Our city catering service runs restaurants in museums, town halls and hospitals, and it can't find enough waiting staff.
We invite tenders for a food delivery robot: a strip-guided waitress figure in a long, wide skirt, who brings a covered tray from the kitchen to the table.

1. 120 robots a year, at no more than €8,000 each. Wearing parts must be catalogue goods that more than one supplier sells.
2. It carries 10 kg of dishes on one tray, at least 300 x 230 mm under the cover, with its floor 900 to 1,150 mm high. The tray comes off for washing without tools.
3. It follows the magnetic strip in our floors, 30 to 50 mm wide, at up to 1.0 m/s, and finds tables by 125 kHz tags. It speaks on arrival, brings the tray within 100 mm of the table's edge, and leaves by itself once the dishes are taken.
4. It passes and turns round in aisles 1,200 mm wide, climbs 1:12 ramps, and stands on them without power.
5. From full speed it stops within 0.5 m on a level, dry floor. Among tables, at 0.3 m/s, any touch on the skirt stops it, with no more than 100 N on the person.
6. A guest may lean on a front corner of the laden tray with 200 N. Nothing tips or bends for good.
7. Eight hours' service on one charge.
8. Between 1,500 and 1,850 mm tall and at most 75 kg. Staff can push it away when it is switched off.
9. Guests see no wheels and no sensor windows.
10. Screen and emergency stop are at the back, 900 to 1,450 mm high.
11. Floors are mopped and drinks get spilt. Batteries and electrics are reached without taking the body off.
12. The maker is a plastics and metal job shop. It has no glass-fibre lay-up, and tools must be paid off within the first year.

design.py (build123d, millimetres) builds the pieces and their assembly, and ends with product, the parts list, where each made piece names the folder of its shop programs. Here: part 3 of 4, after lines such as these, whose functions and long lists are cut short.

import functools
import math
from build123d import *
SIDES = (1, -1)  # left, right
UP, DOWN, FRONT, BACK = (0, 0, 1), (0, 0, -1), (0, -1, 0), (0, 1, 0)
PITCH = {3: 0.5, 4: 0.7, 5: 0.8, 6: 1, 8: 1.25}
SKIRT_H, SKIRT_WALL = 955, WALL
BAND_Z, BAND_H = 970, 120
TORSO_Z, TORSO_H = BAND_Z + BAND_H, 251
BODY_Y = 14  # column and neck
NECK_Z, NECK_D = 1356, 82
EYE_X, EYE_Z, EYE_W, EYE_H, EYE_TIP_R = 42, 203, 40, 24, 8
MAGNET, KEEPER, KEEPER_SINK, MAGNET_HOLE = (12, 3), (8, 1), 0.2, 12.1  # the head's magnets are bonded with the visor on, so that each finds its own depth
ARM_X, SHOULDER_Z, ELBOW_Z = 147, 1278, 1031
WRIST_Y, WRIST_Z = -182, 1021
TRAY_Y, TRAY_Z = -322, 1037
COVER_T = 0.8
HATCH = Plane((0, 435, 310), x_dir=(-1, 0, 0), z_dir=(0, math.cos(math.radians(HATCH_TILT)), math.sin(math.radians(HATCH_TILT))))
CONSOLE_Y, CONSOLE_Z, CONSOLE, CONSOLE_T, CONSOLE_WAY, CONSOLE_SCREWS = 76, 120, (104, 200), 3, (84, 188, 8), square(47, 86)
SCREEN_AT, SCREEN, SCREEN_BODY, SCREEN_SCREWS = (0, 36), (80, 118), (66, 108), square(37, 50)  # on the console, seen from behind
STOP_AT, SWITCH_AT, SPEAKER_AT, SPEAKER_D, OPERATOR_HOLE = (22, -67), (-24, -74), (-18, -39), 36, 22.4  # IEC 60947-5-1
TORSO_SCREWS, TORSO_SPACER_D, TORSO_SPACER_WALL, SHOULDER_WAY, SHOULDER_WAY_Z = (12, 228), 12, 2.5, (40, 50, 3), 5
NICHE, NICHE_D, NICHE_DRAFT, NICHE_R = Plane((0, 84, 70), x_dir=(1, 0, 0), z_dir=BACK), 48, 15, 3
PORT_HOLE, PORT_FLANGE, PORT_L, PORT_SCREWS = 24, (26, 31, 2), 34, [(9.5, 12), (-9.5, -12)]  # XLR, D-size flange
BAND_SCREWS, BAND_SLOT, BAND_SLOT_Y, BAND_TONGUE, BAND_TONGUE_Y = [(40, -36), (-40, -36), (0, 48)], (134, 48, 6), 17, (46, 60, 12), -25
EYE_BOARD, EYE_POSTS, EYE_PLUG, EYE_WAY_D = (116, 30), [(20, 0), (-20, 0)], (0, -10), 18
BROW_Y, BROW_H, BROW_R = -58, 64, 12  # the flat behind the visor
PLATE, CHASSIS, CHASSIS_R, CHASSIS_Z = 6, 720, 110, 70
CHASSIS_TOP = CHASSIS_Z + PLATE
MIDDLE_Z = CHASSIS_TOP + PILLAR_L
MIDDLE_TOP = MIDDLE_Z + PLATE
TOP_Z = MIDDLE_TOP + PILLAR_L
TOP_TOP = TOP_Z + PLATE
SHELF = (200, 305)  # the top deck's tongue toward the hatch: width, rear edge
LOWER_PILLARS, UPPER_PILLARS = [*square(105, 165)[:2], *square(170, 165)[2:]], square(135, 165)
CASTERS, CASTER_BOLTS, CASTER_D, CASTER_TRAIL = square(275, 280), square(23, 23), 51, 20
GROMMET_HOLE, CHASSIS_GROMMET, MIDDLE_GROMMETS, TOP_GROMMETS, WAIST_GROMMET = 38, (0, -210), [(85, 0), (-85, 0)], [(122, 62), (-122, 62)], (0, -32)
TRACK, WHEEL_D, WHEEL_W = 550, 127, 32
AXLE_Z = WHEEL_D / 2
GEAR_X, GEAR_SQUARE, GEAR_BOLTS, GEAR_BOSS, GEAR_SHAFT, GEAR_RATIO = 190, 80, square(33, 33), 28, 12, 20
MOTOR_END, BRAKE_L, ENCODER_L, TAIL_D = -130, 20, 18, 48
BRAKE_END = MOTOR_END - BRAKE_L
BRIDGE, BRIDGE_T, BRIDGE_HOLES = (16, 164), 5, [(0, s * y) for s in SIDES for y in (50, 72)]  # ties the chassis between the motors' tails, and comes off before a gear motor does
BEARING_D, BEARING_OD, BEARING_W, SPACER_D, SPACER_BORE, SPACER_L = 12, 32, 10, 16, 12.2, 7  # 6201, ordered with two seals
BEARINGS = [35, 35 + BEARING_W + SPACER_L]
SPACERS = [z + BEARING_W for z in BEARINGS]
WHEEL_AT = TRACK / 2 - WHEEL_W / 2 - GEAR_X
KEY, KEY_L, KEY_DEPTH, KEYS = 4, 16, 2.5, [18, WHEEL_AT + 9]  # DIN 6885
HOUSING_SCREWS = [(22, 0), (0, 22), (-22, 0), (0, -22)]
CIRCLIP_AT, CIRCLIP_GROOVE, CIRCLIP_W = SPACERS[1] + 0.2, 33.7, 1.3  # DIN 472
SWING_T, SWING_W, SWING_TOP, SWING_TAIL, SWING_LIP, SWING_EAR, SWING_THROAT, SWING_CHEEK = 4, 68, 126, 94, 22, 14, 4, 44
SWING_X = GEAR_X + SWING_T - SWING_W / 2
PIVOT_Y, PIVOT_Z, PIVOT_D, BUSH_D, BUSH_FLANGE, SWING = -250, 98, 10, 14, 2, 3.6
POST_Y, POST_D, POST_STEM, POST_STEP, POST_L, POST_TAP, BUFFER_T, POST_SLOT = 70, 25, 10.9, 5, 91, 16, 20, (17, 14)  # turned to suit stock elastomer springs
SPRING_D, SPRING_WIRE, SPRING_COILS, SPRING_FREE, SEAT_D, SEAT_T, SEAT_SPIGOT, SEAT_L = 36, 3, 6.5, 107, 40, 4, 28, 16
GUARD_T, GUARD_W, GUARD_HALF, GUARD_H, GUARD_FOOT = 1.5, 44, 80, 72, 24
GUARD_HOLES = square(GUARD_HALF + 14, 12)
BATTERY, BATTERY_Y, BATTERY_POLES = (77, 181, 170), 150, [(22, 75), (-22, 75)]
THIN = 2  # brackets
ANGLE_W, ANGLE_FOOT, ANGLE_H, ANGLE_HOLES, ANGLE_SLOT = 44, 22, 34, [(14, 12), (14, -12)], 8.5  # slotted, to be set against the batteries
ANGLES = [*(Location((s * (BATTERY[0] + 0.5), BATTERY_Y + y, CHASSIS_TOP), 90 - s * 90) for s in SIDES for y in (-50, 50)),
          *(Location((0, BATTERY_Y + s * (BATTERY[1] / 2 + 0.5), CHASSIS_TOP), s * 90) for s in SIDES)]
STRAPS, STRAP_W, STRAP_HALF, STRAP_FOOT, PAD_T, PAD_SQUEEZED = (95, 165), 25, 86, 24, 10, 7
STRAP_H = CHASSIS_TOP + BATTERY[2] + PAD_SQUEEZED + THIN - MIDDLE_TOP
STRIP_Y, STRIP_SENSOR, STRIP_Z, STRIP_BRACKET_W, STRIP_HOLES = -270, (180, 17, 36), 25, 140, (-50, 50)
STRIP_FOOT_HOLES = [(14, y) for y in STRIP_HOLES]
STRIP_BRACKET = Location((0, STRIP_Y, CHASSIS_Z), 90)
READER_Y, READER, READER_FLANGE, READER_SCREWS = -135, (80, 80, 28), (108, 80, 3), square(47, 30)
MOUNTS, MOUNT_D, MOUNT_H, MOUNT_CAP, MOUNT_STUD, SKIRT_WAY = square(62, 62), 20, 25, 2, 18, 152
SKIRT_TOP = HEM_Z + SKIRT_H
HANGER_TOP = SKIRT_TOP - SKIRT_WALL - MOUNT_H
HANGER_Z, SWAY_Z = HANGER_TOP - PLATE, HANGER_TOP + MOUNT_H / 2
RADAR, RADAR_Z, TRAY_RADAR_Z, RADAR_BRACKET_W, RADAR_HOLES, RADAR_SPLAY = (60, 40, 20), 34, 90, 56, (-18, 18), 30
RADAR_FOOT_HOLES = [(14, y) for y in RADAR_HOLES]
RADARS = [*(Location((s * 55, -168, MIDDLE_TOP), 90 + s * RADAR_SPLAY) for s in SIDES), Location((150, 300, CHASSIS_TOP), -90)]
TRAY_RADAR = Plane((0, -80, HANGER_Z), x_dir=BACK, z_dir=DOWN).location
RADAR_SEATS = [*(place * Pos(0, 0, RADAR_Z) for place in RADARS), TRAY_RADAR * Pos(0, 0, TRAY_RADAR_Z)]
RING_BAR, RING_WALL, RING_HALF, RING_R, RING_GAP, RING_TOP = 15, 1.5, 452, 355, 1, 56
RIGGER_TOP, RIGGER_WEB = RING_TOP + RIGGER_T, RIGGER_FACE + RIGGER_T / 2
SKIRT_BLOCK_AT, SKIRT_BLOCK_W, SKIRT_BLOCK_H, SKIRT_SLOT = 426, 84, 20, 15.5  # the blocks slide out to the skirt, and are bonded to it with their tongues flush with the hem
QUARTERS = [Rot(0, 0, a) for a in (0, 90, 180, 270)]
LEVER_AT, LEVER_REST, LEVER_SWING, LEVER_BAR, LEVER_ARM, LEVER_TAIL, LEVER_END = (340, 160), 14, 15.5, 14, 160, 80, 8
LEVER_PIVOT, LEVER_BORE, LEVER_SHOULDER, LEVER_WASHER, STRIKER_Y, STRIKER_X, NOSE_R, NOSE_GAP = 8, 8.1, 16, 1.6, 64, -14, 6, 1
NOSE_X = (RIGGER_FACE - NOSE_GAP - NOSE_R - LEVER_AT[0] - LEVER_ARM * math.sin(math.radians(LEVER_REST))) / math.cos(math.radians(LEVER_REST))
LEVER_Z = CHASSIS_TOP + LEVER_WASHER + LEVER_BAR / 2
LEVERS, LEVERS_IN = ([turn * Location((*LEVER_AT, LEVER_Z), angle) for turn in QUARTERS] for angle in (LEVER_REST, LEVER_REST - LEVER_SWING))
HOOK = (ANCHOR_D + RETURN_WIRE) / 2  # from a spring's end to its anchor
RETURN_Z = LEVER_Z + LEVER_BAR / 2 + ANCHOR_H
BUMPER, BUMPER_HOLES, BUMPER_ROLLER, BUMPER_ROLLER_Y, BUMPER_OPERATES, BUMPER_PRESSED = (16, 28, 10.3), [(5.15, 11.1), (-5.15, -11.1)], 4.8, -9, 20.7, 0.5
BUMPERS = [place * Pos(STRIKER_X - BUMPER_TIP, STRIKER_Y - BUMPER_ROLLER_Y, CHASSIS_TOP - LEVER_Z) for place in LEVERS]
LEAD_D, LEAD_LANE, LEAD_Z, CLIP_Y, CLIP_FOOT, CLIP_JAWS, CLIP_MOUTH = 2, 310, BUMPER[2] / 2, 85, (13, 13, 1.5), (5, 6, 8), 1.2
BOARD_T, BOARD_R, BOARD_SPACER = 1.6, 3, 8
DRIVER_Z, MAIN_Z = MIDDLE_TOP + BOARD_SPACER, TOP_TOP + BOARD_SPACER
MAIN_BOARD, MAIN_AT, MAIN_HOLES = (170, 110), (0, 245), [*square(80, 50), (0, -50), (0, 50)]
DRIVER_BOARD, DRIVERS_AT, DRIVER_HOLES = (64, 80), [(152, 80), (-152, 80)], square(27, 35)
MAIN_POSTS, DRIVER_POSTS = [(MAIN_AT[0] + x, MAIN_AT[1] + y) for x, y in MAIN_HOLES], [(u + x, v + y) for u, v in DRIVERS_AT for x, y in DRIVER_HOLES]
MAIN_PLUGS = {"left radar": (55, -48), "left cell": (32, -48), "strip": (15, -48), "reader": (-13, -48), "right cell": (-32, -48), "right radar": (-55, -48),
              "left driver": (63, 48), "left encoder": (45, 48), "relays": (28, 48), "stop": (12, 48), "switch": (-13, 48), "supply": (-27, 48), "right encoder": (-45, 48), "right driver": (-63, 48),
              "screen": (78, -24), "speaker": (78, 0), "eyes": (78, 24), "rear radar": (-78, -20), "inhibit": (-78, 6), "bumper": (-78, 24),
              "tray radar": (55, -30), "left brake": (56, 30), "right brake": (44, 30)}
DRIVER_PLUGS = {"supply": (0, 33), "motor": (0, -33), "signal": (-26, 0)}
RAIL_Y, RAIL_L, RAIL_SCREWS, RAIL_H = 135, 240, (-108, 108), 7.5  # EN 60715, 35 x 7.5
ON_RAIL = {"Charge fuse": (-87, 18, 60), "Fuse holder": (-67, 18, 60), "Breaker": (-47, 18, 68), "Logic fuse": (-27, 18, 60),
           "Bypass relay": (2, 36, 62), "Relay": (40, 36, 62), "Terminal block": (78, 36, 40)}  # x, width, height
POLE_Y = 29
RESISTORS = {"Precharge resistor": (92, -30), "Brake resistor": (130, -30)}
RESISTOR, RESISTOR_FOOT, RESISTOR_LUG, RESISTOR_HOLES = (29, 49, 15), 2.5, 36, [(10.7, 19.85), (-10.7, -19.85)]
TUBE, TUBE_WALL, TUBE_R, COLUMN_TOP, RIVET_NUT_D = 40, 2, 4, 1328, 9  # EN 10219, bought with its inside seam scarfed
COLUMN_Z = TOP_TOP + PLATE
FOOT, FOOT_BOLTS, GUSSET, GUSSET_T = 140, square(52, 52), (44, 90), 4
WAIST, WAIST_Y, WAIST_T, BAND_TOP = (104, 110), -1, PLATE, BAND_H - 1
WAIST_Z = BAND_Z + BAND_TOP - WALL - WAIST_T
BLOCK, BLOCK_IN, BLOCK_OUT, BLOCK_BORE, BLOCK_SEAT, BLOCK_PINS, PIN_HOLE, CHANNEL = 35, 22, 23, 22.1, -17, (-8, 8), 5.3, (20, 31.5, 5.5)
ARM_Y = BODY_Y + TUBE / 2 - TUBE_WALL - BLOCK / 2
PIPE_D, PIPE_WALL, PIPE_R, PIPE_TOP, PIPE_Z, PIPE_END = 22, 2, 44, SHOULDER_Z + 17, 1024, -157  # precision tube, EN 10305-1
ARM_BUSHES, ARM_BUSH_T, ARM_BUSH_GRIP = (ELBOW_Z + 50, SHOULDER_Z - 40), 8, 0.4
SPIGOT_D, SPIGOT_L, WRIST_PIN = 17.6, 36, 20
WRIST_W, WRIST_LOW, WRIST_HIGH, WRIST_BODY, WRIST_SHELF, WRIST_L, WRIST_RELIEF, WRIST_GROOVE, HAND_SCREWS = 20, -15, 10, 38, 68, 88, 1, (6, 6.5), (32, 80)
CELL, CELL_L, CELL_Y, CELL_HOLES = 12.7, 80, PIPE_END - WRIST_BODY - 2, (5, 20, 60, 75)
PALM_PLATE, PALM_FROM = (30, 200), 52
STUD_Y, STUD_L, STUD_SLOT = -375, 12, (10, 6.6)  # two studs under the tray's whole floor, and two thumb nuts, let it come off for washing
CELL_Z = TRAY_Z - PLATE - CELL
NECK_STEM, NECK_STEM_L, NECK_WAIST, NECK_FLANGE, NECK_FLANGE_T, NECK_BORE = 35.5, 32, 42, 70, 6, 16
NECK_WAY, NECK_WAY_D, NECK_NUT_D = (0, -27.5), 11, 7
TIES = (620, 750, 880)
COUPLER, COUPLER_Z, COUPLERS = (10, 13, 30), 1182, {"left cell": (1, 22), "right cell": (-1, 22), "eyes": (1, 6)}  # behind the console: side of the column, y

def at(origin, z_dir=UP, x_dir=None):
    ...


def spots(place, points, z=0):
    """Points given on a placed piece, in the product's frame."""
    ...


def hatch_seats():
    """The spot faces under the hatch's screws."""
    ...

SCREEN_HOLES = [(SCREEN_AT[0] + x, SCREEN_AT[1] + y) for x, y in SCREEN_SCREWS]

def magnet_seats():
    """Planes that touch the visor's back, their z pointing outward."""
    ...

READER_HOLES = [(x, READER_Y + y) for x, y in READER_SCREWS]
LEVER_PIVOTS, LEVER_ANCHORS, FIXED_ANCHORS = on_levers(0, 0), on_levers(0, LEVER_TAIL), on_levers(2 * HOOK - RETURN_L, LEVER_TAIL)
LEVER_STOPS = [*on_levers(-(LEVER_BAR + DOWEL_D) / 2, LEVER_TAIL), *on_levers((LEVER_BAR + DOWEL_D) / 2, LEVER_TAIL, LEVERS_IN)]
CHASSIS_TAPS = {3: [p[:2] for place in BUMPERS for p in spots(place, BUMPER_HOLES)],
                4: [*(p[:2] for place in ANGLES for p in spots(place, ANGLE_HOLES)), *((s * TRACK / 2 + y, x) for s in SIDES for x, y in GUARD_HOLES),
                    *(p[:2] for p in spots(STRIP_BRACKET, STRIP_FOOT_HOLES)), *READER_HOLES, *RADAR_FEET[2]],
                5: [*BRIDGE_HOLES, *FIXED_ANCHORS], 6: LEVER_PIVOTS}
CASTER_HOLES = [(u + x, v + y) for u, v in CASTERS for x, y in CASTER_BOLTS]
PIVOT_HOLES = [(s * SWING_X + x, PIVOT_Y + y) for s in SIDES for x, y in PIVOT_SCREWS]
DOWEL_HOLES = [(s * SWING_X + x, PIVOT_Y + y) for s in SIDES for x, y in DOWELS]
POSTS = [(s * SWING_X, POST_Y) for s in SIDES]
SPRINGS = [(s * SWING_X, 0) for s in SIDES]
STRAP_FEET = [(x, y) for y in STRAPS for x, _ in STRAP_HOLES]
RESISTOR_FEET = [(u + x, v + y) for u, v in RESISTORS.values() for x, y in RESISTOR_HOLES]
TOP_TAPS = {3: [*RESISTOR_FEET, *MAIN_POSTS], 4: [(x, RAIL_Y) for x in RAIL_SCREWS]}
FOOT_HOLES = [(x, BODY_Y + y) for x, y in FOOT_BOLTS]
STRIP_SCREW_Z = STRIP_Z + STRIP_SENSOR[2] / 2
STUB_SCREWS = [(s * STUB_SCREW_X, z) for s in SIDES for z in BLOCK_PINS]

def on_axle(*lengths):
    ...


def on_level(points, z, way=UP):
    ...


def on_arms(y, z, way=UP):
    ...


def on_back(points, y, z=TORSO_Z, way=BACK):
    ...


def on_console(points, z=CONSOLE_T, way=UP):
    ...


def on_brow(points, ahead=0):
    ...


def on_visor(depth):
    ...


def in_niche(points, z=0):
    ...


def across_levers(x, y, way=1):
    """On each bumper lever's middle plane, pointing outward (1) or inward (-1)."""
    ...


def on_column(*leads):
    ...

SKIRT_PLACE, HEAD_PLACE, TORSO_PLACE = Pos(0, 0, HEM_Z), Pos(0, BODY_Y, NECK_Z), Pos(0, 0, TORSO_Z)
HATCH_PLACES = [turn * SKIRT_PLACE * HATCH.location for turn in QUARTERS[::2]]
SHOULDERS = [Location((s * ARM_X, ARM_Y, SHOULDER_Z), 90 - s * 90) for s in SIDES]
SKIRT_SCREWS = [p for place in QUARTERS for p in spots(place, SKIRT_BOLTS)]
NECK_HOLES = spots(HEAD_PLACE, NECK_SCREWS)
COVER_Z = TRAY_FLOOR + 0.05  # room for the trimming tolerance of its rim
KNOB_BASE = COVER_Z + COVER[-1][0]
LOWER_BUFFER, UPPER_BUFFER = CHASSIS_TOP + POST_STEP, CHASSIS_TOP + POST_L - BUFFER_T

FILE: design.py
def places():
    return {
        "Bridge": [Pos(0, 0, CHASSIS_Z - BRIDGE_T)], "Bridge screw": on_level(BRIDGE_HOLES, CHASSIS_Z - BRIDGE_T, DOWN),
        "Chassis plate": [Pos(0, 0, CHASSIS_Z)], "Middle deck": [Pos(0, 0, MIDDLE_Z)], "Top deck": [Pos(0, 0, TOP_Z)],
        "Pillar": on_level(LOWER_PILLARS, CHASSIS_TOP) + on_level(UPPER_PILLARS, MIDDLE_TOP),
        "Pillar screw": on_level(LOWER_PILLARS, CHASSIS_Z, DOWN) + on_level(LOWER_PILLARS, MIDDLE_TOP) + on_level(UPPER_PILLARS, MIDDLE_Z, DOWN) + on_level(UPPER_PILLARS, TOP_TOP),
        "Cable bush": on_level([CHASSIS_GROMMET], CHASSIS_TOP) + on_level(MIDDLE_GROMMETS, MIDDLE_TOP) + on_level(TOP_GROMMETS, TOP_TOP)
                      + on_level([WAIST_GROMMET], WAIST_Z + WAIST_T) + on_level([WAIST_GROMMET], HANGER_TOP),
        "Caster plate": on_level(CASTERS, CHASSIS_Z), "Caster fork": on_level(CASTERS, CHASSIS_Z),
        "Caster wheel": [at((x, y + CASTER_TRAIL, CASTER_D / 2), (1, 0, 0)) for x, y in CASTERS],
        "Caster bolt": on_level(CASTER_HOLES, CHASSIS_Z - 2.5, DOWN), "Caster rivet nut": on_level(CASTER_HOLES, CHASSIS_Z, DOWN),
        "Left swing arm": [Pos(SWING_X, PIVOT_Y, PIVOT_Z)], "Right swing arm": [Pos(-SWING_X, PIVOT_Y, PIVOT_Z)],
        "Pivot block": [Pos(s * SWING_X, PIVOT_Y, CHASSIS_TOP) for s in SIDES], "Pivot screw": on_level(PIVOT_HOLES, CHASSIS_Z, DOWN), "Spring pin": on_level(DOWEL_HOLES, CHASSIS_Z),
        "Pivot bush": [at((s * SWING_X + k * (SWING_W / 2 - SWING_T), PIVOT_Y, PIVOT_Z), (-k, 0, 0)) for s in SIDES for k in SIDES],
        "Pivot pin": [at((s * SWING_X - 35, PIVOT_Y, PIVOT_Z), (1, 0, 0)) for s in SIDES],
        "Pivot set screw": [at((s * SWING_X, PIVOT_Y - PIVOT_D / 2 - 12, PIVOT_Z), FRONT) for s in SIDES],
        **{name: on_axle(0) for name in (*GEAR_MOTOR, "Bearing housing", "Wheel shaft")},
        "Key": [place * Pos(d / 2 - KEY_DEPTH, 0, z) for place in on_axle(0) for d, z in zip((GEAR_SHAFT, BEARING_D), KEYS)],
        "Gearhead screw": [place * Pos(x, y, 0) for place in on_axle(SWING_T) for x, y in GEAR_BOLTS],
        "Housing screw": [place * at((x, y, 0.12), DOWN) for place in on_axle(0) for x, y in HOUSING_SCREWS],
        "Bearing inner ring": on_axle(*BEARINGS), "Bearing outer ring": on_axle(*BEARINGS), "Spacer": on_axle(*SPACERS), "Circlip": on_axle(CIRCLIP_AT + 0.05),
        "Wheel hub": on_axle(WHEEL_AT), "Tyre": on_axle(WHEEL_AT), "Wheel washer": on_axle(WHEEL_AT + WHEEL_W), "Wheel screw, thread lock": on_axle(WHEEL_AT + WHEEL_W + 2),
        "Spring": on_level(SPRINGS, SWING_TOP + SEAT_T), "Spring seat": on_level(SPRINGS, SWING_TOP) + on_level(SPRINGS, MIDDLE_Z, DOWN),
        "Seat screw": on_level(SPRINGS, SWING_TOP - SWING_T, DOWN) + on_level(SPRINGS, MIDDLE_TOP),
        "Stop post": on_level(POSTS, CHASSIS_TOP), "Post screw": on_level(POSTS, CHASSIS_Z, DOWN), "Buffer": on_level(POSTS, LOWER_BUFFER) + on_level(POSTS, UPPER_BUFFER),
        "Buffer washer": on_level(POSTS, CHASSIS_TOP + POST_L), "Buffer screw": on_level(POSTS, CHASSIS_TOP + POST_L + 2),
        "Wheel guard": [Location((s * TRACK / 2, 0, CHASSIS_TOP), 90) for s in SIDES],
        "Guard screw": on_level([(s * TRACK / 2 + y, x) for s in SIDES for x, y in GUARD_HOLES], CHASSIS_TOP + GUARD_T),
        "Battery": [Pos(s * BATTERY[0] / 2, BATTERY_Y, CHASSIS_TOP) for s in SIDES], "Battery angle": ANGLES,
        "Angle screw": [place * Pos(x, y, THIN) for place in ANGLES for x, y in ANGLE_HOLES],
        "Battery strap": [Pos(0, y, MIDDLE_TOP) for y in STRAPS], "Battery pad": [Pos(0, y, MIDDLE_TOP + STRAP_H - THIN - PAD_T) for y in STRAPS],
        "Strap screw": on_level(STRAP_FEET, MIDDLE_TOP + THIN),
        "Strip bracket": [STRIP_BRACKET], "Strip sensor": on_back([(0, 0)], STRIP_Y, STRIP_SCREW_Z), "Strip sensor screw": on_back([(x, 0) for x in STRIP_HOLES], STRIP_Y + THIN, STRIP_SCREW_Z),
        "Radar bracket": RADARS, "Tray radar bracket": [TRAY_RADAR], "Radar sensor": [seat * at((0, 0, 0), (1, 0, 0), BACK) for seat in RADAR_SEATS],
        "Radar screw": [seat * at((THIN, y, 0), (1, 0, 0)) for seat in RADAR_SEATS for y in RADAR_HOLES],
        "Bracket screw": [place * Pos(x, y, THIN) for place in (*RADARS, TRAY_RADAR) for x, y in RADAR_FOOT_HOLES] + on_level(spots(STRIP_BRACKET, STRIP_FOOT_HOLES), CHASSIS_Z - THIN, DOWN),
        "Tag reader": [Pos(0, READER_Y, CHASSIS_Z)], "Reader screw": on_level(READER_HOLES, CHASSIS_Z - READER_FLANGE[2], DOWN),
        "Bumper switch": BUMPERS, "Bumper screw": on_level(CHASSIS_TAPS[3], CHASSIS_TOP + BUMPER[2]),
        "Cable clip": [turn * Pos(LEAD_LANE, s * CLIP_Y, CHASSIS_TOP) for turn in QUARTERS for s in SIDES],
        "Bumper lever": LEVERS, "Lever pivot": on_level(LEVER_PIVOTS, CHASSIS_TOP), "Lever washer": on_level(LEVER_PIVOTS, CHASSIS_TOP), "Lever stop pin": on_level(LEVER_STOPS, CHASSIS_Z),
        "Lever nose": across_levers(NOSE_X, -LEVER_ARM), "Nose nut": across_levers(-LEVER_BAR / 2, -LEVER_ARM, -1),
        "Lever striker": across_levers(STRIKER_X + 4, STRIKER_Y, -1), "Striker nut": across_levers(LEVER_BAR / 2, STRIKER_Y),
        "Lever anchor": on_level(LEVER_ANCHORS, LEVER_Z + LEVER_BAR / 2), "Spring anchor": on_level(FIXED_ANCHORS, CHASSIS_TOP),
        "Lever spring": [Pos(0, 0, RETURN_Z - LEVER_Z) * place for place in across_levers(HOOK, LEVER_TAIL, -1)],
        "Hanger plate": [Pos(0, 0, HANGER_Z)], "Rubber mount": on_level(MOUNTS, HANGER_TOP), "Mount cap": on_level(MOUNTS, HANGER_TOP + MOUNT_H, DOWN),
        "Mount washer": on_level(MOUNTS, SKIRT_TOP), "Mount nut": on_level(MOUNTS, HANGER_Z, DOWN) + on_level(MOUNTS, SKIRT_TOP + 2),
        "Outrigger": QUARTERS, "Ring half": [Pos(0, 0, RING_TOP - RING_BAR / 2) * turn for turn in QUARTERS[::2]],
        "Main board": on_level([MAIN_AT], MAIN_Z), "Driver board": on_level(DRIVERS_AT, DRIVER_Z), "Thermal pad": on_level(DRIVERS_AT, MIDDLE_TOP),
        "Board spacer": on_level(DRIVER_POSTS, MIDDLE_TOP) + on_level(MAIN_POSTS, TOP_TOP), "Board screw": on_level(DRIVER_POSTS, DRIVER_Z + BOARD_T) + on_level(MAIN_POSTS, MAIN_Z + BOARD_T),
        **{name: on_level([point], TOP_TOP) for name, point in RESISTORS.items()}, "Resistor screw": on_level(RESISTOR_FEET, TOP_TOP + RESISTOR_FOOT),
        "Rail": [Pos(0, RAIL_Y, TOP_TOP)], "Rail screw": on_level(TOP_TAPS[4], TOP_TOP + 1), **{name: [Pos(x, RAIL_Y, TOP_TOP + RAIL_H)] for name, (x, _, _) in ON_RAIL.items()},
        "Column": [Pos(0, BODY_Y, COLUMN_Z)], "Column foot": [Pos(0, BODY_Y, TOP_TOP)], "Waist plate": [Pos(0, 0, WAIST_Z)],
        "Gusset": [Pos(0, BODY_Y, COLUMN_Z) * turn * at((TUBE / 2, GUSSET_T / 2, 0), FRONT, (1, 0, 0)) for turn in QUARTERS],
        "Shoulder stub": [at((s * TUBE / 2, BODY_Y, SHOULDER_Z), (s, 0, 0), (0, 0, -s)) for s in SIDES], "Shoulder plate": on_back([(0, 0)], BODY_Y + TUBE / 2, SHOULDER_Z),
        "Foot bolt": on_level(FOOT_HOLES, COLUMN_Z), "Foot nut": on_level(FOOT_HOLES, TOP_Z, DOWN), "Cable tie": [Pos(0, BODY_Y, z) for z in TIES],
        "Cell connector": on_column("left cell", "right cell"), "Eye connector": on_column("eyes"),
        "Skirt": [SKIRT_PLACE], "Skirt block": [turn * Pos(SKIRT_BLOCK_AT, 0, RIGGER_TOP) for turn in QUARTERS],
        "Skirt insert": on_level(SKIRT_SCREWS, RIGGER_TOP, DOWN), "Skirt washer": on_level(SKIRT_SCREWS, RING_TOP, DOWN), "Skirt screw": on_level(SKIRT_SCREWS, RING_TOP - 1, DOWN),
        **{name: HATCH_PLACES for name in ("Hatch", "Upper hatch rail", "Lower hatch rail")},
        "Hatch screw": [place * Pos(*seat) for place in HATCH_PLACES for seat in hatch_seats()],
        "Hatch insert": [place * Pos(x, y, z - SKIRT_WALL) for place in HATCH_PLACES for x, y, z in hatch_seats()],
        "Waist band": [Pos(0, 0, BAND_Z)], "Band washer": on_level(BAND_SCREWS, BAND_Z + BAND_TOP), "Band screw": on_level(BAND_SCREWS, BAND_Z + BAND_TOP + 1),
        "Charge socket": in_niche([(0, 0)]), "Socket insert": in_niche(PORT_SCREWS), "Socket screw": in_niche(PORT_SCREWS, PORT_FLANGE[2]),
        "Torso": [TORSO_PLACE], "Rivet nut": on_back([(0, TORSO_SCREWS[0])], BODY_Y + TUBE / 2),
        "Torso spacer": on_back([(0, z) for z in TORSO_SCREWS], BODY_Y + TUBE / 2), "Torso washer": on_back([(0, z) for z in TORSO_SCREWS], CONSOLE_Y),
        "Torso screw": on_back([(0, z) for z in TORSO_SCREWS], CONSOLE_Y + 1.6),
        "Console": on_console([(0, 0)], 0), "Console insert": on_console(CONSOLE_SCREWS, 0), "Console screw": on_console(CONSOLE_SCREWS), "Speaker": on_console([SPEAKER_AT], 0, DOWN),
        "Touch screen": on_console([SCREEN_AT]), "Screen screw": on_console(SCREEN_HOLES, CONSOLE_T + 3),
        "Stop switch": on_console([STOP_AT]), "Stop button": on_console([STOP_AT]), "Power switch": on_console([SWITCH_AT]), "Switch knob": on_console([SWITCH_AT]),
        "Switch nut": on_console([STOP_AT, SWITCH_AT], 0, DOWN),
        "Neck bracket": [Pos(0, BODY_Y, COLUMN_TOP)], "Collar": [Pos(0, BODY_Y, TORSO_Z + TORSO_H)],
        **{name: [HEAD_PLACE] for name in ("Head", "Visor", "Left eye lens", "Right eye lens")},
        "Visor magnet": on_visor(KEEPER_SINK + KEEPER[1]), "Head magnet": on_visor(KEEPER_SINK + KEEPER[1] + MAGNET[1]),
        "Head rivet nut": on_level(NECK_HOLES, NECK_Z, DOWN), "Head screw": on_level(NECK_HOLES, NECK_Z - NECK_FLANGE_T, DOWN),
        "Eye board": on_brow([(0, 0)], BOARD_SPACER), "Eye board insert": on_brow(EYE_POSTS), "Eye board spacer": on_brow(EYE_POSTS), "Eye board screw": on_brow(EYE_POSTS, BOARD_SPACER + BOARD_T),
        "Shoulder ball": SHOULDERS, "Shoulder block": SHOULDERS, "Stub screw": on_back(STUB_SCREWS, BODY_Y + TUBE / 2 + PLATE, SHOULDER_Z),
        "Shoulder screw": [place * at((BLOCK_SEAT, 0, z), (-1, 0, 0)) for place in SHOULDERS for z in BLOCK_PINS],
        "Arm tube": on_arms(ARM_Y, PIPE_Z), "Arm bush": [Pos(s * ARM_X, ARM_Y, z) for s in SIDES for z in ARM_BUSHES], "Upper arm": on_arms(ARM_Y, ELBOW_Z), "Forearm": on_arms(ARM_Y, ELBOW_Z),
        "Wrist block": on_arms(PIPE_END, PIPE_Z), "Wrist screw": on_arms(PIPE_END + WRIST_PIN, PIPE_Z + WRIST_LOW, DOWN),
        "Load cell": on_arms(CELL_Y, CELL_Z), "Cell screw": on_arms([CELL_Y - y for y in CELL_HOLES[:2]], PIPE_Z + WRIST_LOW, DOWN),
        "Palm plate": on_arms(CELL_Y - PALM_FROM, TRAY_Z - PLATE), "Palm screw": on_arms([CELL_Y - y for y in CELL_HOLES[2:]], TRAY_Z - 0.1),
        "Left hand": [Pos(ARM_X, WRIST_Y, WRIST_Z)], "Right hand": [Pos(-ARM_X, WRIST_Y, WRIST_Z)], "Hand screw": on_arms([PIPE_END - y for y in HAND_SCREWS], PIPE_Z + WRIST_LOW - 3, DOWN),
        "Tray": [Pos(0, TRAY_Y, TRAY_Z)], "Tray stud": on_arms(STUD_Y, TRAY_Z), "Thumb nut": on_arms(STUD_Y, TRAY_Z - PLATE, DOWN),
        "Cover": [Pos(0, TRAY_Y, COVER_Z)], "Knob": [Pos(0, TRAY_Y, KNOB_BASE)], "Knob screw": on_level([(0, TRAY_Y)], KNOB_BASE - COVER_T, DOWN),
    }



def cable(d, finish, *corners, ends_on=None):
    """A cable through corners (x, y, z, and a bend radius if it isn't four diameters); with ends_on, its last bend and its end ride on that body."""
    points = [Vector(c[:3]) for c in corners]
    ways = [(b - a).normalized() for a, b in zip(points, points[1:])]
    through = [(points[0], ways[0])]
    for k, corner in enumerate(corners[1:-1]):
        legs = [(points[k + 1] - points[k + 1 + side]).length for side in (-1, 1)]
        run = min((corner[3] if len(corner) > 3 else 4 * d) * math.tan(math.radians(ways[k].get_angle(ways[k + 1])) / 2), 0.48 * min(legs))
        through += [(points[k + 1] - ways[k] * run, ways[k]), (points[k + 1] + ways[k + 1] * run, ways[k + 1])]
    through.append((points[-1], ways[-1]))
    return {"d": d, "finish": f"{finish} rubber",
            "through": [[ends_on if ends_on and k >= len(through) - 3 else "frame", [round(v, 1) for v in p], [round(v, 3) for v in way]] for k, (p, way) in enumerate(through)]}


def plug(name, z, dx=0):
    """From a socket of the main board up to a height."""
    x, y = (a + b for a, b in zip(MAIN_AT, MAIN_PLUGS[name]))
    return [(x + dx, y, MAIN_Z + BOARD_T + 7), (x + dx, y, z)]


def driver_plug(s, name, z, dx=0):
    x, y = (a + b for a, b in zip(DRIVERS_AT[s < 0], DRIVER_PLUGS[name]))
    return [(x + dx, y, DRIVER_Z + BOARD_T + (7 if name == "signal" else 10)), (x + dx, y, z)]


def terminal(name, end, z, dx=0):
    """From the front (-1) or rear (1) terminal of a device on the rail up to a height."""
    x, _, height = ON_RAIL[name]
    return [(x + dx, RAIL_Y + end * POLE_Y, TOP_TOP + RAIL_H + height - 16), (x + dx, RAIL_Y + end * POLE_Y, z)]


def pole(s, k, z):
    x, y = s * BATTERY[0] / 2 + BATTERY_POLES[k][0], BATTERY_Y + BATTERY_POLES[k][1]
    return [(x, y, CHASSIS_TOP + BATTERY[2] - 2), (x, y, z)]


def lug(name, end, z):
    x, y = RESISTORS[name][0], RESISTORS[name][1] + end * (RESISTOR_LUG - 2)
    return [(x, y, TOP_TOP + RESISTOR[2] / 2 + 1), (x, y, z)]


def loom(x, y):
    """One place in the bundle up the front of the column."""
    return [(x, y - 15, TIES[0] - 25), (x, y - 15, TIES[-1] + 20)]


def waist(x, y):
    """The same place in the bushes of hanger plate and waist plate."""
    return [(x, y + WAIST_GROMMET[1], HANGER_Z - 15), (x, y + WAIST_GROMMET[1], WAIST_Z + 25)]


def round_column(x, y):
    """From above the rail past the side of the column into the loom."""
    beside = math.copysign(TUBE / 2 + 12 + abs(x), x)
    return [(beside, RAIL_Y - 60, TOP_TOP + 130 + y), (beside, y - 15, TOP_TOP + 160), *loom(x, y)]


def riser(name, d, x, y, *tail):
    """From the main board up the loom, and on to a device."""
    return cable(d, "grey", *plug(name, TOP_TOP + 130 + y), *round_column(x, y), *tail)


def through_top(s, lane, low, high):
    """One of nine places in a bush of the top deck."""
    x, y = TOP_GROMMETS[s < 0][0] + s * 7 * (lane % 3 - 1), TOP_GROMMETS[s < 0][1] + 7 * (lane // 3 - 1)
    return [(x, y, low), (x, y, high)]


def from_base(name, d, s, lane, *head, **more):
    """From the main board past the rail's end and down through the top deck; head leads from a device up to there."""
    level = TOP_TOP + 70 - 3 * lane
    way = through_top(s, lane, TOP_Z - 60 + 3 * lane, level)
    return cable(d, "grey", *plug(name, level), (way[0][0], RAIL_Y + 65, level), *way[::-1], *head[::-1], **more)


def to_port(x, y):
    """Through the hanger plate's bush, round the column and up into the plug on the charge socket's tail."""
    s, behind, z = math.copysign(1, x), NICHE.origin.Y - PORT_L + 7, BAND_Z + NICHE.origin.Z - 8
    return [waist(x, y)[0], (x, y + WAIST_GROMMET[1], HANGER_TOP + 22), (s * 40, -4, HANGER_TOP + 34), (s * 40, behind, HANGER_TOP + 40), (s * 3, behind, HANGER_TOP + 44), (s * 3, behind, z)]


def coupler(lead, end):
    """From the lower (-1) or upper (1) end of a connector on the column, straight out."""
    s, y = COUPLERS[lead]
    x, z = s * (TUBE + COUPLER[0]) / 2, COUPLER_Z + (end + 1) * COUPLER[2] / 2
    return [(x, y, z), (x, y, z + end * 26)]


def radar(n):
    """From a radar's socket straight out."""
    return [spots(RADAR_SEATS[n], [(-RADAR[2] / 2, 0)], RADAR[1] / 2 + rise)[0] for rise in (0, 40)]


def bumper(n, way):
    """From a terminal in the back of a bumper switch to the corner beside it (1), or between lever and wheel guard along the chassis' edge to the other corner (-1)."""
    lead = spots(BUMPERS[n % 4], [(-BUMPER[0] / 2 - out, way * 8) for out in (0, 14)], LEAD_Z)
    return lead + spots(QUARTERS[n % 4], [(235, 232)] if way > 0 else [(282, 170), (LEAD_LANE, 130), (LEAD_LANE, -235)], CHASSIS_TOP + LEAD_Z)


def to_console(point, dx, depth, y):
    """Up the front of the column and past its side to the back of a device in the console."""
    x, z = dx - point[0], TORSO_Z + CONSOLE_Z + point[1]
    return [(x, y, TORSO_Z + 18), (x, y, z), (x, CONSOLE_Y + CONSOLE_T - depth, z)]


def harness():
    over, neck_y, beside = TOP_TOP + 100, BODY_Y + NECK_WAY[1], SHELF[0] / 2 + 14
    eye_z, bush_y = NECK_Z + EYE_Z + EYE_PLUG[1], CHASSIS_GROMMET[1]

    def link(d, colour, a, b, z=over):
        """Between two terminals, each (device, end, dx); on one side of the rail it bows outward."""
        start, end = terminal(*a[:2], z, a[2]), terminal(*b[:2], z, b[2])
        bow = [(x, y + 28 * a[1], z) for x, y, _ in (start[1], end[1])] if a[1] == b[1] else []
        return cable(d, colour, *start, *bow, *end[::-1])

    def battery(colour, s, k, device, dx):
        """From a battery round the side of the shelf to the rail."""
        start = pole(s, k, 310)
        return cable(3.4, colour, *start, (s * beside, start[1][1], 310), (s * beside, start[1][1], over + 8), *terminal(device, 1, over + 8, dx)[::-1])

    def middle(s):
        """Up through a bush of the middle deck."""
        x = MIDDLE_GROMMETS[s < 0][0] + s * 5
        return [(x, -40, 150), (x, -7, 185), (x, -7, 260)]

    def tail(s, z):
        """From a socket on a motor's tail straight up."""
        return [(s * (GEAR_X + z), 0, height) for height in (AXLE_Z + 32, 128)]

    def resistor(colour, name, end, device, dx, z):
        return cable(2.4, colour, *terminal(device, -1, z, dx), *lug(name, end, z)[::-1])

    wires = [battery("red", -1, 1, "Fuse holder", 0), battery("black", 1, 0, "Terminal block", 12), cable(3.4, "red", *pole(1, 1, 273), *pole(-1, 0, 273)[::-1]),
             link(3.4, "red", ("Fuse holder", -1, -4), ("Breaker", -1, 0)), link(3.4, "red", ("Fuse holder", -1, 4), ("Charge fuse", -1, 0), over - 10),
             link(3.4, "red", ("Breaker", 1, 4), ("Bypass relay", 1, -10)), link(3.4, "red", ("Breaker", 1, -4), ("Logic fuse", 1, 0), over - 8), link(3.4, "red", ("Bypass relay", -1, 4), ("Relay", -1, -12)),
             link(2.4, "red", ("Charge fuse", 1, 0), ("Terminal block", 1, 0), over + 4),
             cable(2, "red", *terminal("Logic fuse", -1, over + 12), *plug("supply", over + 12, -2)[::-1]), cable(2, "black", *terminal("Terminal block", 1, over - 20, -10), *plug("supply", over - 20, 2)[::-1]),
             cable(4, "grey", *terminal("Relay", 1, over - 8), *plug("relays", over - 8, 3)[::-1]), cable(3, "grey", *terminal("Bypass relay", 1, over - 12, 10), *plug("relays", over - 12, -3)[::-1]),
             resistor("red", "Precharge resistor", 1, "Bypass relay", 12, over + 10), resistor("red", "Precharge resistor", -1, "Bypass relay", -10, over + 14),
             resistor("red", "Brake resistor", 1, "Relay", 12, over - 14), resistor("black", "Brake resistor", -1, "Terminal block", -4, over - 22),
             cable(5, "black", *terminal("Terminal block", -1, over + 28, 4), *round_column(9, 6), *to_port(9, 6)), riser("inhibit", 4, -9, 6, *to_port(-9, 6)),
             cable(4, "grey", *plug("tray radar", TOP_TOP + 124), *round_column(9, -6)[:-1], (9, -21, radar(3)[1][2]), *radar(3)[::-1]),
             riser("stop", 4, -3, 0, *waist(-3, 0), *to_console(STOP_AT, -4, 38, -24)), riser("switch", 4, 3, 6, *waist(3, 6), *to_console(SWITCH_AT, 4, 38, -16)),
             riser("speaker", 4, -3, -6, *waist(-3, -6), *to_console(SPEAKER_AT, 7, 17, -34)), riser("screen", 4.5, 3, 0, *waist(3, 0), *to_console((0, 12), 30, 18, -26)),
             riser("eyes", 4, 3, -6, *waist(3, -6), (34, -30, COUPLER_Z - 40), *coupler("eyes", -1)[::-1]),
             cable(4, "grey", *coupler("eyes", 1), (22, -26, SHOULDER_Z - 24), (2, -26, SHOULDER_Z + 10), (2, neck_y, COLUMN_TOP), (2, neck_y, NECK_Z + 80), (EYE_PLUG[0], 0, eye_z), (EYE_PLUG[0], BODY_Y + BROW_Y - 1, eye_z)),
             from_base("strip", 5, 1, 0, (80, STRIP_Y, STRIP_SCREW_Z), (80, -225, STRIP_SCREW_Z), (6, bush_y - 6, STRIP_SCREW_Z), (6, bush_y - 6, 150), *middle(1)),
             from_base("reader", 4, -1, 0, (-6, READER_Y - READER[1] / 2, 50), (-6, bush_y + 6, 50), (-6, bush_y + 6, 150), *middle(-1)),
             cable(4, "grey", *radar(2), (beside + 36, 200, 190), (beside + 36, 200, over - 24), *plug("rear radar", over - 24)[::-1]),
             *(cable(LEAD_D, "grey", *bumper(n, 1), *bumper(n + 1, -1)[::-1]) for n in (2, 3, 0)),
             *(cable(LEAD_D, "grey", *lead, (x, y, lead[-1][2]), (x, y, over - 30), *plug("bumper", over - 30, dx)[::-1])
               for lead, x, y, dx in ((bumper(1, 1)[:2], -140, 230, 2), (bumper(2, -1), -148, 235, -2)))]
    for n, (s, side) in enumerate(zip(SIDES, ("left", "right"))):
        bush, lane, cell = MIDDLE_GROMMETS[n][0], ARM_Y - 5.7, f"{side} cell"
        for colour, device, dx, z, pin, place in (("red", "Relay", 4, over + 4, -2.5, 6), ("black", "Terminal block", 12, over - 4, 2.5, 8)):
            ahead = [(s * 60, RAIL_Y - 62, z + 8)] * (s < 0)
            wires.append(cable(3.4, colour, *terminal(device, -1, z + 8 * (s < 0), s * dx), *ahead, *through_top(s, place, 330, z)[::-1], *driver_plug(s, "supply", 290, pin)[::-1]))
        wires += [from_base(f"{side} driver", 5, s, 5, *driver_plug(s, "signal", 275)), from_base(f"{side} radar", 4, s, 2, *radar(n)),
                  cable(6, "black", *driver_plug(s, "motor", 282), (bush, 6, 282), (bush, 6, 200), (bush, 26, 165), (s * (GEAR_X - 108), 0, 135), (s * (GEAR_X - 108), 0, AXLE_Z + 39), ends_on=f"{side} swing arm"),
                  from_base(f"{side} encoder", 4, s, 3, *tail(s, BRAKE_END - ENCODER_L / 2), (s * 62, -28, 160), (bush - s * 5, -6, 196), (bush - s * 5, -6, 280), ends_on=f"{side} swing arm"),
                  from_base(f"{side} brake", 3.5, s, 4, *tail(s, MOTOR_END - BRAKE_L / 2), (s * 64, 26, 160), (bush - s * 9, 3, 196), (bush - s * 9, 3, 290), ends_on=f"{side} swing arm"),
                  riser(cell, 3.5, s * 9, 0, *waist(s * 9, 0), (s * 42, -30, TORSO_Z + 50), (s * 42, COUPLERS[cell][1] - 20, COUPLER_Z - 34), *coupler(cell, -1)[::-1]),
                  cable(3.5, "grey", *coupler(cell, 1), (s * 40, -24, SHOULDER_Z - 30), (s * 40, -24, SHOULDER_Z + 24), (s * 58, lane, SHOULDER_Z + 24), (s * ARM_X, lane, SHOULDER_Z + 24, 11),
                        (s * ARM_X, lane, PIPE_Z + 5.7, PIPE_R - 5.7), (s * ARM_X, CELL_Y, PIPE_Z + 5.7))]
    return wires


# Order of assembly

def every(piece, first=1, last=None):
    return [f"{piece}-{k}" for k in range(first, (last or len(PLACES[piece])) + 1)]


def of_side(piece, n):
    """The copies of a piece that belong to the left (1) or right (2) side."""
    half = len(PLACES[piece]) // 2
    return every(piece, (n - 1) * half + 1, n * half)


def put(what, way=None, travel=40, **more):
    return {"put": [what] if isinstance(what, str) else what, **({"from": list(way), "travel": travel} if way else {}), **more}


def group(name, *steps):
    return {"group": name, "steps": list(steps)}


def drive_unit_steps(n, s, side):
    out, inward = (s, 0, 0), (-s, 0, 0)
    bearings, keys, spacers = zip(of_side("Bearing inner ring", n), of_side("Bearing outer ring", n)), of_side("Key", n), of_side("Spacer", n)
    inner, outer = map(list, bearings)
    return [group(f"{side} shaft", put(f"Wheel shaft-{n}"), put(inner, out, 70), put(spacers[0], out, 60), put(outer, out, 55)),
            group(f"{side} bearing unit", put(f"Bearing housing-{n}"), put(f"@{side} shaft", out, 65), put(f"Circlip-{n}", out, 45), put(spacers[1], out, 45)),
            group(f"{side} gear motor", put([f"{piece}-{n}" for piece in GEAR_MOTOR]), put(keys[0], UP, 10)),
            group(f"{side} drive", put(f"{side.title()} swing arm-1"), *(put(bush, (-k, 0, 0), 8) for bush, k in zip(of_side("Pivot bush", n), SIDES)),
                  put(f"Spring seat-{n}", UP), put(f"Seat screw-{n}", DOWN, 25), put(f"@{side} bearing unit", out), put(of_side("Housing screw", n), inward, 20),
                  put(f"@{side} gear motor", inward, 90), put(of_side("Gearhead screw", n), out, 25), put(keys[1], UP, 10),
                  put([f"Wheel hub-{n}", f"Tyre-{n}"], out), put(f"Wheel washer-{n}", out, 10), put(f"Wheel screw, thread lock-{n}", out, 20)),
            put(f"@{side} drive", UP, 150), put(f"Pivot pin-{n}", out, 75)]


def lever_steps(n):
    out = [round(v, 4) for v in LEVERS[n - 1].x_axis.direction]
    inward = [-v for v in out]
    return [group(f"lever {n}", put(f"Bumper lever-{n}"), put(f"Lever nose-{n}", out, 30), put(f"Nose nut-{n}", inward, 15), put(f"Lever striker-{n}", inward, 30), put(f"Striker nut-{n}", out, 15), put(f"Lever anchor-{n}", UP, 15)),
            put(f"@lever {n}", UP, 30)]


def arm_steps(n, s, side):
    inward = (-s, 0, 0)
    return [group(f"{side} shoulder", put(f"Shoulder ball-{n}"), put(f"Shoulder block-{n}", inward, 80)),
            group(f"{side} arm", put(f"Arm tube-{n}"), *(put(bush, UP, 220) for bush in of_side("Arm bush", n)), put(f"Upper arm-{n}", UP, 290), put(f"Forearm-{n}", FRONT, 200), put(f"Wrist block-{n}", FRONT, 70), put(f"Wrist screw-{n}", DOWN, 25),
                  put(f"@{side} shoulder", UP, 100), put(of_side("Shoulder screw", n), inward, 160), put(f"Load cell-{n}", UP), put(of_side("Cell screw", n), DOWN, 25),
                  put(f"Palm plate-{n}", UP), put(of_side("Palm screw", n), UP, 20), put(f"{side.title()} hand-1", DOWN), put(of_side("Hand screw", n), DOWN, 20)),
            put(f"@{side} arm", (s, 0, 0), 80)]

def order():
    hatch, pairs = tuple(round(v, 4) for v in HATCH.z_dir), [(1, 1, "left"), (2, -1, "right")]
    hatches, quarters = [(1, hatch), (2, (hatch[0], -hatch[1], hatch[2]))], [(1, 0, 0), BACK, (-1, 0, 0), FRONT]
    rails = [(f"{end} rail {n}", f"{end.title()} hatch rail-{n}", every("Hatch insert", k, k + 1), way) for n, way in hatches for k, end in ((4 * n - 3, "lower"), (4 * n - 1, "upper"))]
    magnets = [(n, [round(v, 4) for v in seat.z_dir]) for n, seat in enumerate(magnet_seats(), 1)]
    radars = [group(f"radar {n}", put(sheet), put(f"Radar sensor-{n}", [-v for v in way], 20), put(every("Radar screw", 2 * n - 1, 2 * n), way, 12))
              for n, (sheet, way) in enumerate(zip([*every("Radar bracket"), "Tray radar bracket-1"], ([round(v, 4) for v in seat.x_axis.direction] for seat in RADAR_SEATS)), 1)]
    return [
        put("Chassis plate-1"), put("Bridge-1", DOWN), put(every("Bridge screw"), DOWN, 15), put("Cable bush-1", UP), put(every("Caster rivet nut"), DOWN, 20),
        *(put([f"Caster {part}-{n}" for part in ("plate", "fork", "wheel")], DOWN) for n in range(1, 5)), put(every("Caster bolt"), DOWN, 25),
        put(every("Pivot block") + every("Stop post"), UP), put(every("Spring pin"), DOWN, 20), put(every("Pivot screw") + every("Post screw"), DOWN, 25), put(every("Buffer", 1, 2), UP, 95),
        *(step for pair in pairs for step in drive_unit_steps(*pair)), put(every("Pivot set screw"), FRONT, 20),
        put(every("Buffer", 3), UP, 30), put(every("Buffer washer"), UP, 10), put(every("Buffer screw"), UP, 20), put(every("Wheel guard"), UP, 80), put(every("Guard screw"), UP, 12),
        put("Tag reader-1", DOWN), put(every("Reader screw"), DOWN, 15),
        group("strip sensor", put("Strip bracket-1"), put("Strip sensor-1", FRONT), put(every("Strip sensor screw"), BACK, 12)), put("@strip sensor", DOWN, 20),
        put(every("Bracket screw", 9), DOWN, 12), put(every("Battery angle"), UP), put(every("Angle screw"), UP, 12), radars[2], put("@radar 3", UP), put(every("Bracket screw", 5, 6), UP, 50),
        put(every("Lever stop pin"), UP, 20), put(every("Lever washer"), UP, 10), *(step for n in range(1, 5) for step in lever_steps(n)), put(every("Lever pivot"), UP, 35),
        put(every("Bumper switch"), UP), put(every("Bumper screw"), UP, 20), put(every("Spring anchor"), UP, 15), put(every("Lever spring"), UP, 25), put(every("Cable clip"), UP, 15),
        put(every("Pillar", 1, 4), UP), put(every("Pillar screw", 1, 4), DOWN, 25), put(every("Spring"), UP),
        group("middle deck", put("Middle deck-1"), put(every("Spring seat", 3), DOWN), put(every("Seat screw", 3), UP, 25), put(every("Cable bush", 2, 3), UP), put(every("Board spacer", 1, 8), UP),
              put(every("Thermal pad"), UP), put(every("Driver board"), UP), put(every("Board screw", 1, 8), UP, 20), *radars[:2], put("@radar 1", UP), put("@radar 2", UP), put(every("Bracket screw", 1, 4), UP, 50),
              put(every("Pillar", 5), UP), put(every("Pillar screw", 9, 12), DOWN, 25)),
        put("@middle deck", UP, 60), put(every("Pillar screw", 5, 8), UP, 25), put("Battery-1", UP, 200), put("Battery-2", UP, 200),
        *(step for n in (1, 2) for step in (group(f"strap {n}", put(f"Battery strap-{n}"), put(f"Battery pad-{n}", DOWN)), put(f"@strap {n}", UP))), put(every("Strap screw"), UP, 12),
        group("column", put("Column foot-1"), put("Column-1", UP), *(put(f"Gusset-{n}", way) for n, way in enumerate(quarters, 1)), put("Hanger plate-1", UP, 390), put("Waist plate-1", UP, 260),
              put("Shoulder stub-1", (1, 0, 0)), put("Shoulder stub-2", (-1, 0, 0)), put("Shoulder plate-1", BACK)),
        group("top deck", put("Top deck-1"), put(every("Cable bush", 4, 5), UP), put("@column", UP), put(every("Foot bolt"), path=[[0, 0, 100], [0, -250, 0]]), put(every("Foot nut"), DOWN, 20), put(every("Cable bush", 6), UP, 15), put("Rivet nut-1", BACK, 20),
              put([f"{name}-1" for name in RESISTORS], UP), put(every("Resistor screw"), UP, 12), put("Rail-1", UP), put(every("Rail screw"), UP, 12), put([f"{name}-1" for name in ON_RAIL], UP, 15),
              put(every("Board spacer", 9), UP), put("Main board-1", UP), put(every("Board screw", 9), UP, 20)),
        put("@top deck", UP), put(every("Pillar screw", 13), UP, 25), put(every("Cable tie"), in_place="tied"),
        radars[3], put("@radar 4", FRONT), put(every("Bracket screw", 7, 8), DOWN, 12), *(put([f"Rubber mount-{n}", f"Mount cap-{n}"], UP, 25) for n in range(1, 5)), put(every("Mount nut", 1, 4), DOWN, 20),
        *(group(f"skirt block {n}", put(f"Skirt block-{n}"), put(every("Skirt insert", 2 * n - 1, 2 * n), DOWN, 15)) for n in range(1, 5)),
        *(group(name, put(rail), put(inserts, way, 15)) for name, rail, inserts, way in rails),
        group("shell", put("Skirt-1"), *(put(f"@{name}", [-v for v in way], 30) for name, _, _, way in rails)),
        group("ring", put(every("Ring half")), put(every("Outrigger"), UP)),
        group("skirt", put("@ring"), *(put(f"@skirt block {n}", UP) for n in range(1, 5)), put("@shell", UP, 100), put(every("Skirt washer"), DOWN, 10), put(every("Skirt screw"), DOWN, 15)),
        put("@skirt", UP, 1320), put(every("Mount washer"), UP, 20), put(every("Mount nut", 5), UP, 20),
        *(step for n, way in hatches for step in (put(f"Hatch-{n}", way), put(every("Hatch screw", 4 * n - 3, 4 * n), way, 15))), group("band", put("Waist band-1"), put(every("Socket insert"), BACK, 20)),
        put("@band", UP, 370), put(every("Band washer"), UP, 10), put(every("Band screw"), UP, 15), put("Charge socket-1", BACK, 60), put(every("Socket screw"), BACK, 25),
        group("torso", put("Torso-1"), put(every("Console insert"), BACK, 10)), put("@torso", UP, 260), put("Eye connector-1", BACK, 90), put(every("Cell connector"), BACK, 70),
        *(step for pair in pairs for step in arm_steps(*pair)), put(every("Stub screw"), BACK, 60),
        group("face", put("Visor-1"), put(["Left eye lens-1", "Right eye lens-1"], BACK, 20), *(put(f"Visor magnet-{n}", [-v for v in way], 10) for n, way in magnets)),
        group("head", put("Head-1"), put(every("Head rivet nut"), DOWN, 15), *(put(f"Head magnet-{n}", way, 10) for n, way in magnets),
              put(every("Eye board insert"), FRONT), put(every("Eye board spacer"), FRONT), put("Eye board-1", FRONT, 60),
              put(every("Eye board screw"), FRONT, 60), put("@face", FRONT, 120), put("Neck bracket-1", DOWN), put(every("Head screw"), DOWN, 20)),
        put("Collar-1", UP, 20), put("@head", UP, 90), *(put(f"Torso spacer-{n}", path=[[0, 0, rise], [0, 60, 0]]) for n, rise in ((1, 30), (2, -22))), put(every("Torso washer"), BACK, 10), put(every("Torso screw"), BACK, 60),
        group("console", put("Console-1"), put("Touch screen-1", BACK), put(every("Screen screw"), BACK, 15), put(["Stop switch-1", "Stop button-1"], BACK, 45),
              put(["Power switch-1", "Switch knob-1"], BACK, 45), put(every("Switch nut"), FRONT), put("Speaker-1", FRONT)),
        put("@console", BACK, 60), put(every("Console screw"), BACK, 15), group("tray", put("Tray-1"), put(every("Tray stud"), DOWN, 15)), put("@tray", UP), put(every("Thumb nut"), DOWN, 15),
        group("cover", put("Cover-1"), put("Knob-1", UP), put("Knob screw-1", DOWN, 15)), put("@cover", UP),
    ]


# Pieces, bodies and joints

def thread(d, start, end, pitch=None, male=False):
    return {"male": male, "d": d, "pitch": pitch or PITCH[d], "from": list(start), "to": list(end)}


def bought(name, material, finish, grams, *threads, **more):
    return {"bought": name, "material": material, "finish": finish, "grams": grams, **({"threads": list(threads)} if threads else {}), **more}


GEAR_MOTOR = ("Gearhead", "Gearhead shaft", "Motor", "Motor rotor", "Motor brake", "Encoder")
WHITE, BLACK, BRIGHT, ZINC = "white paint", "black paint", "aluminium", "zinc steel"
STEEL, TURNING_STEEL, SHEET_ALLOY, ALLOY, STAINLESS = "mild steel S235", "free-cutting steel 11SMnPb30", "aluminium 5052-H32", "aluminium 6061-T6", "stainless steel 304"
STRONG_STEEL, STRONG_ALLOY = "structural steel S355", "aluminium 7075-T6"
MADE = {("ABS", WHITE): ["Hatch", "Upper arm"], ("PA6", WHITE): ["Skirt", "Torso", "Head", "Shoulder ball"], ("PA6", BLACK): ["Waist band"],
        ("PA12", WHITE): ["Forearm", "Left hand", "Right hand"], ("PA12", BLACK): ["Collar"], ("PA12", "light grey plastic"): ["Skirt block", "Upper hatch rail", "Lower hatch rail"],
        ("acrylic", "black plastic"): ["Visor"], ("resin", "#1e90ff plastic"): ["Left eye lens", "Right eye lens"], (STAINLESS, "chrome"): ["Tray", "Cover"], ("stainless steel 303", "chrome"): ["Knob"],
        (ALLOY, BRIGHT): ["Chassis plate", "Middle deck", "Top deck", "Pivot block", "Bearing housing", "Neck bracket", "Torso spacer"], (STRONG_ALLOY, BRIGHT): ["Shoulder block", "Wrist block"],
        (ALLOY, "anodised aluminium"): ["Bumper lever"],
        (SHEET_ALLOY, BRIGHT): ["Wheel guard", "Strip bracket", "Radar bracket", "Tray radar bracket"], (SHEET_ALLOY, BLACK): ["Console"],
        (STEEL, ZINC): ["Battery angle", "Battery strap", "Bridge"], (STRONG_STEEL, ZINC): ["Left swing arm", "Right swing arm", "Arm tube", "Palm plate"],
        (STEEL, "dark grey paint"): ["Ring half", "Outrigger", "Column foot", "Gusset", "Hanger plate", "Waist plate", "Shoulder plate"], (STRONG_STEEL, "dark grey paint"): ["Column", "Shoulder stub"],
        (TURNING_STEEL, ZINC): ["Pillar", "Stop post", "Spacer"], ("steel C45", "blackened steel"): ["Wheel shaft"], ("spring steel", "blackened steel"): ["Spring", "Lever spring"],
        ("acetal (POM)", "black plastic"): ["Spring seat"], ("rubber", "black rubber"): ["Arm bush"], ("foam", "black foam"): ["Battery pad"],
        ("FR4", "green plastic"): ["Main board", "Driver board", "Eye board"]}
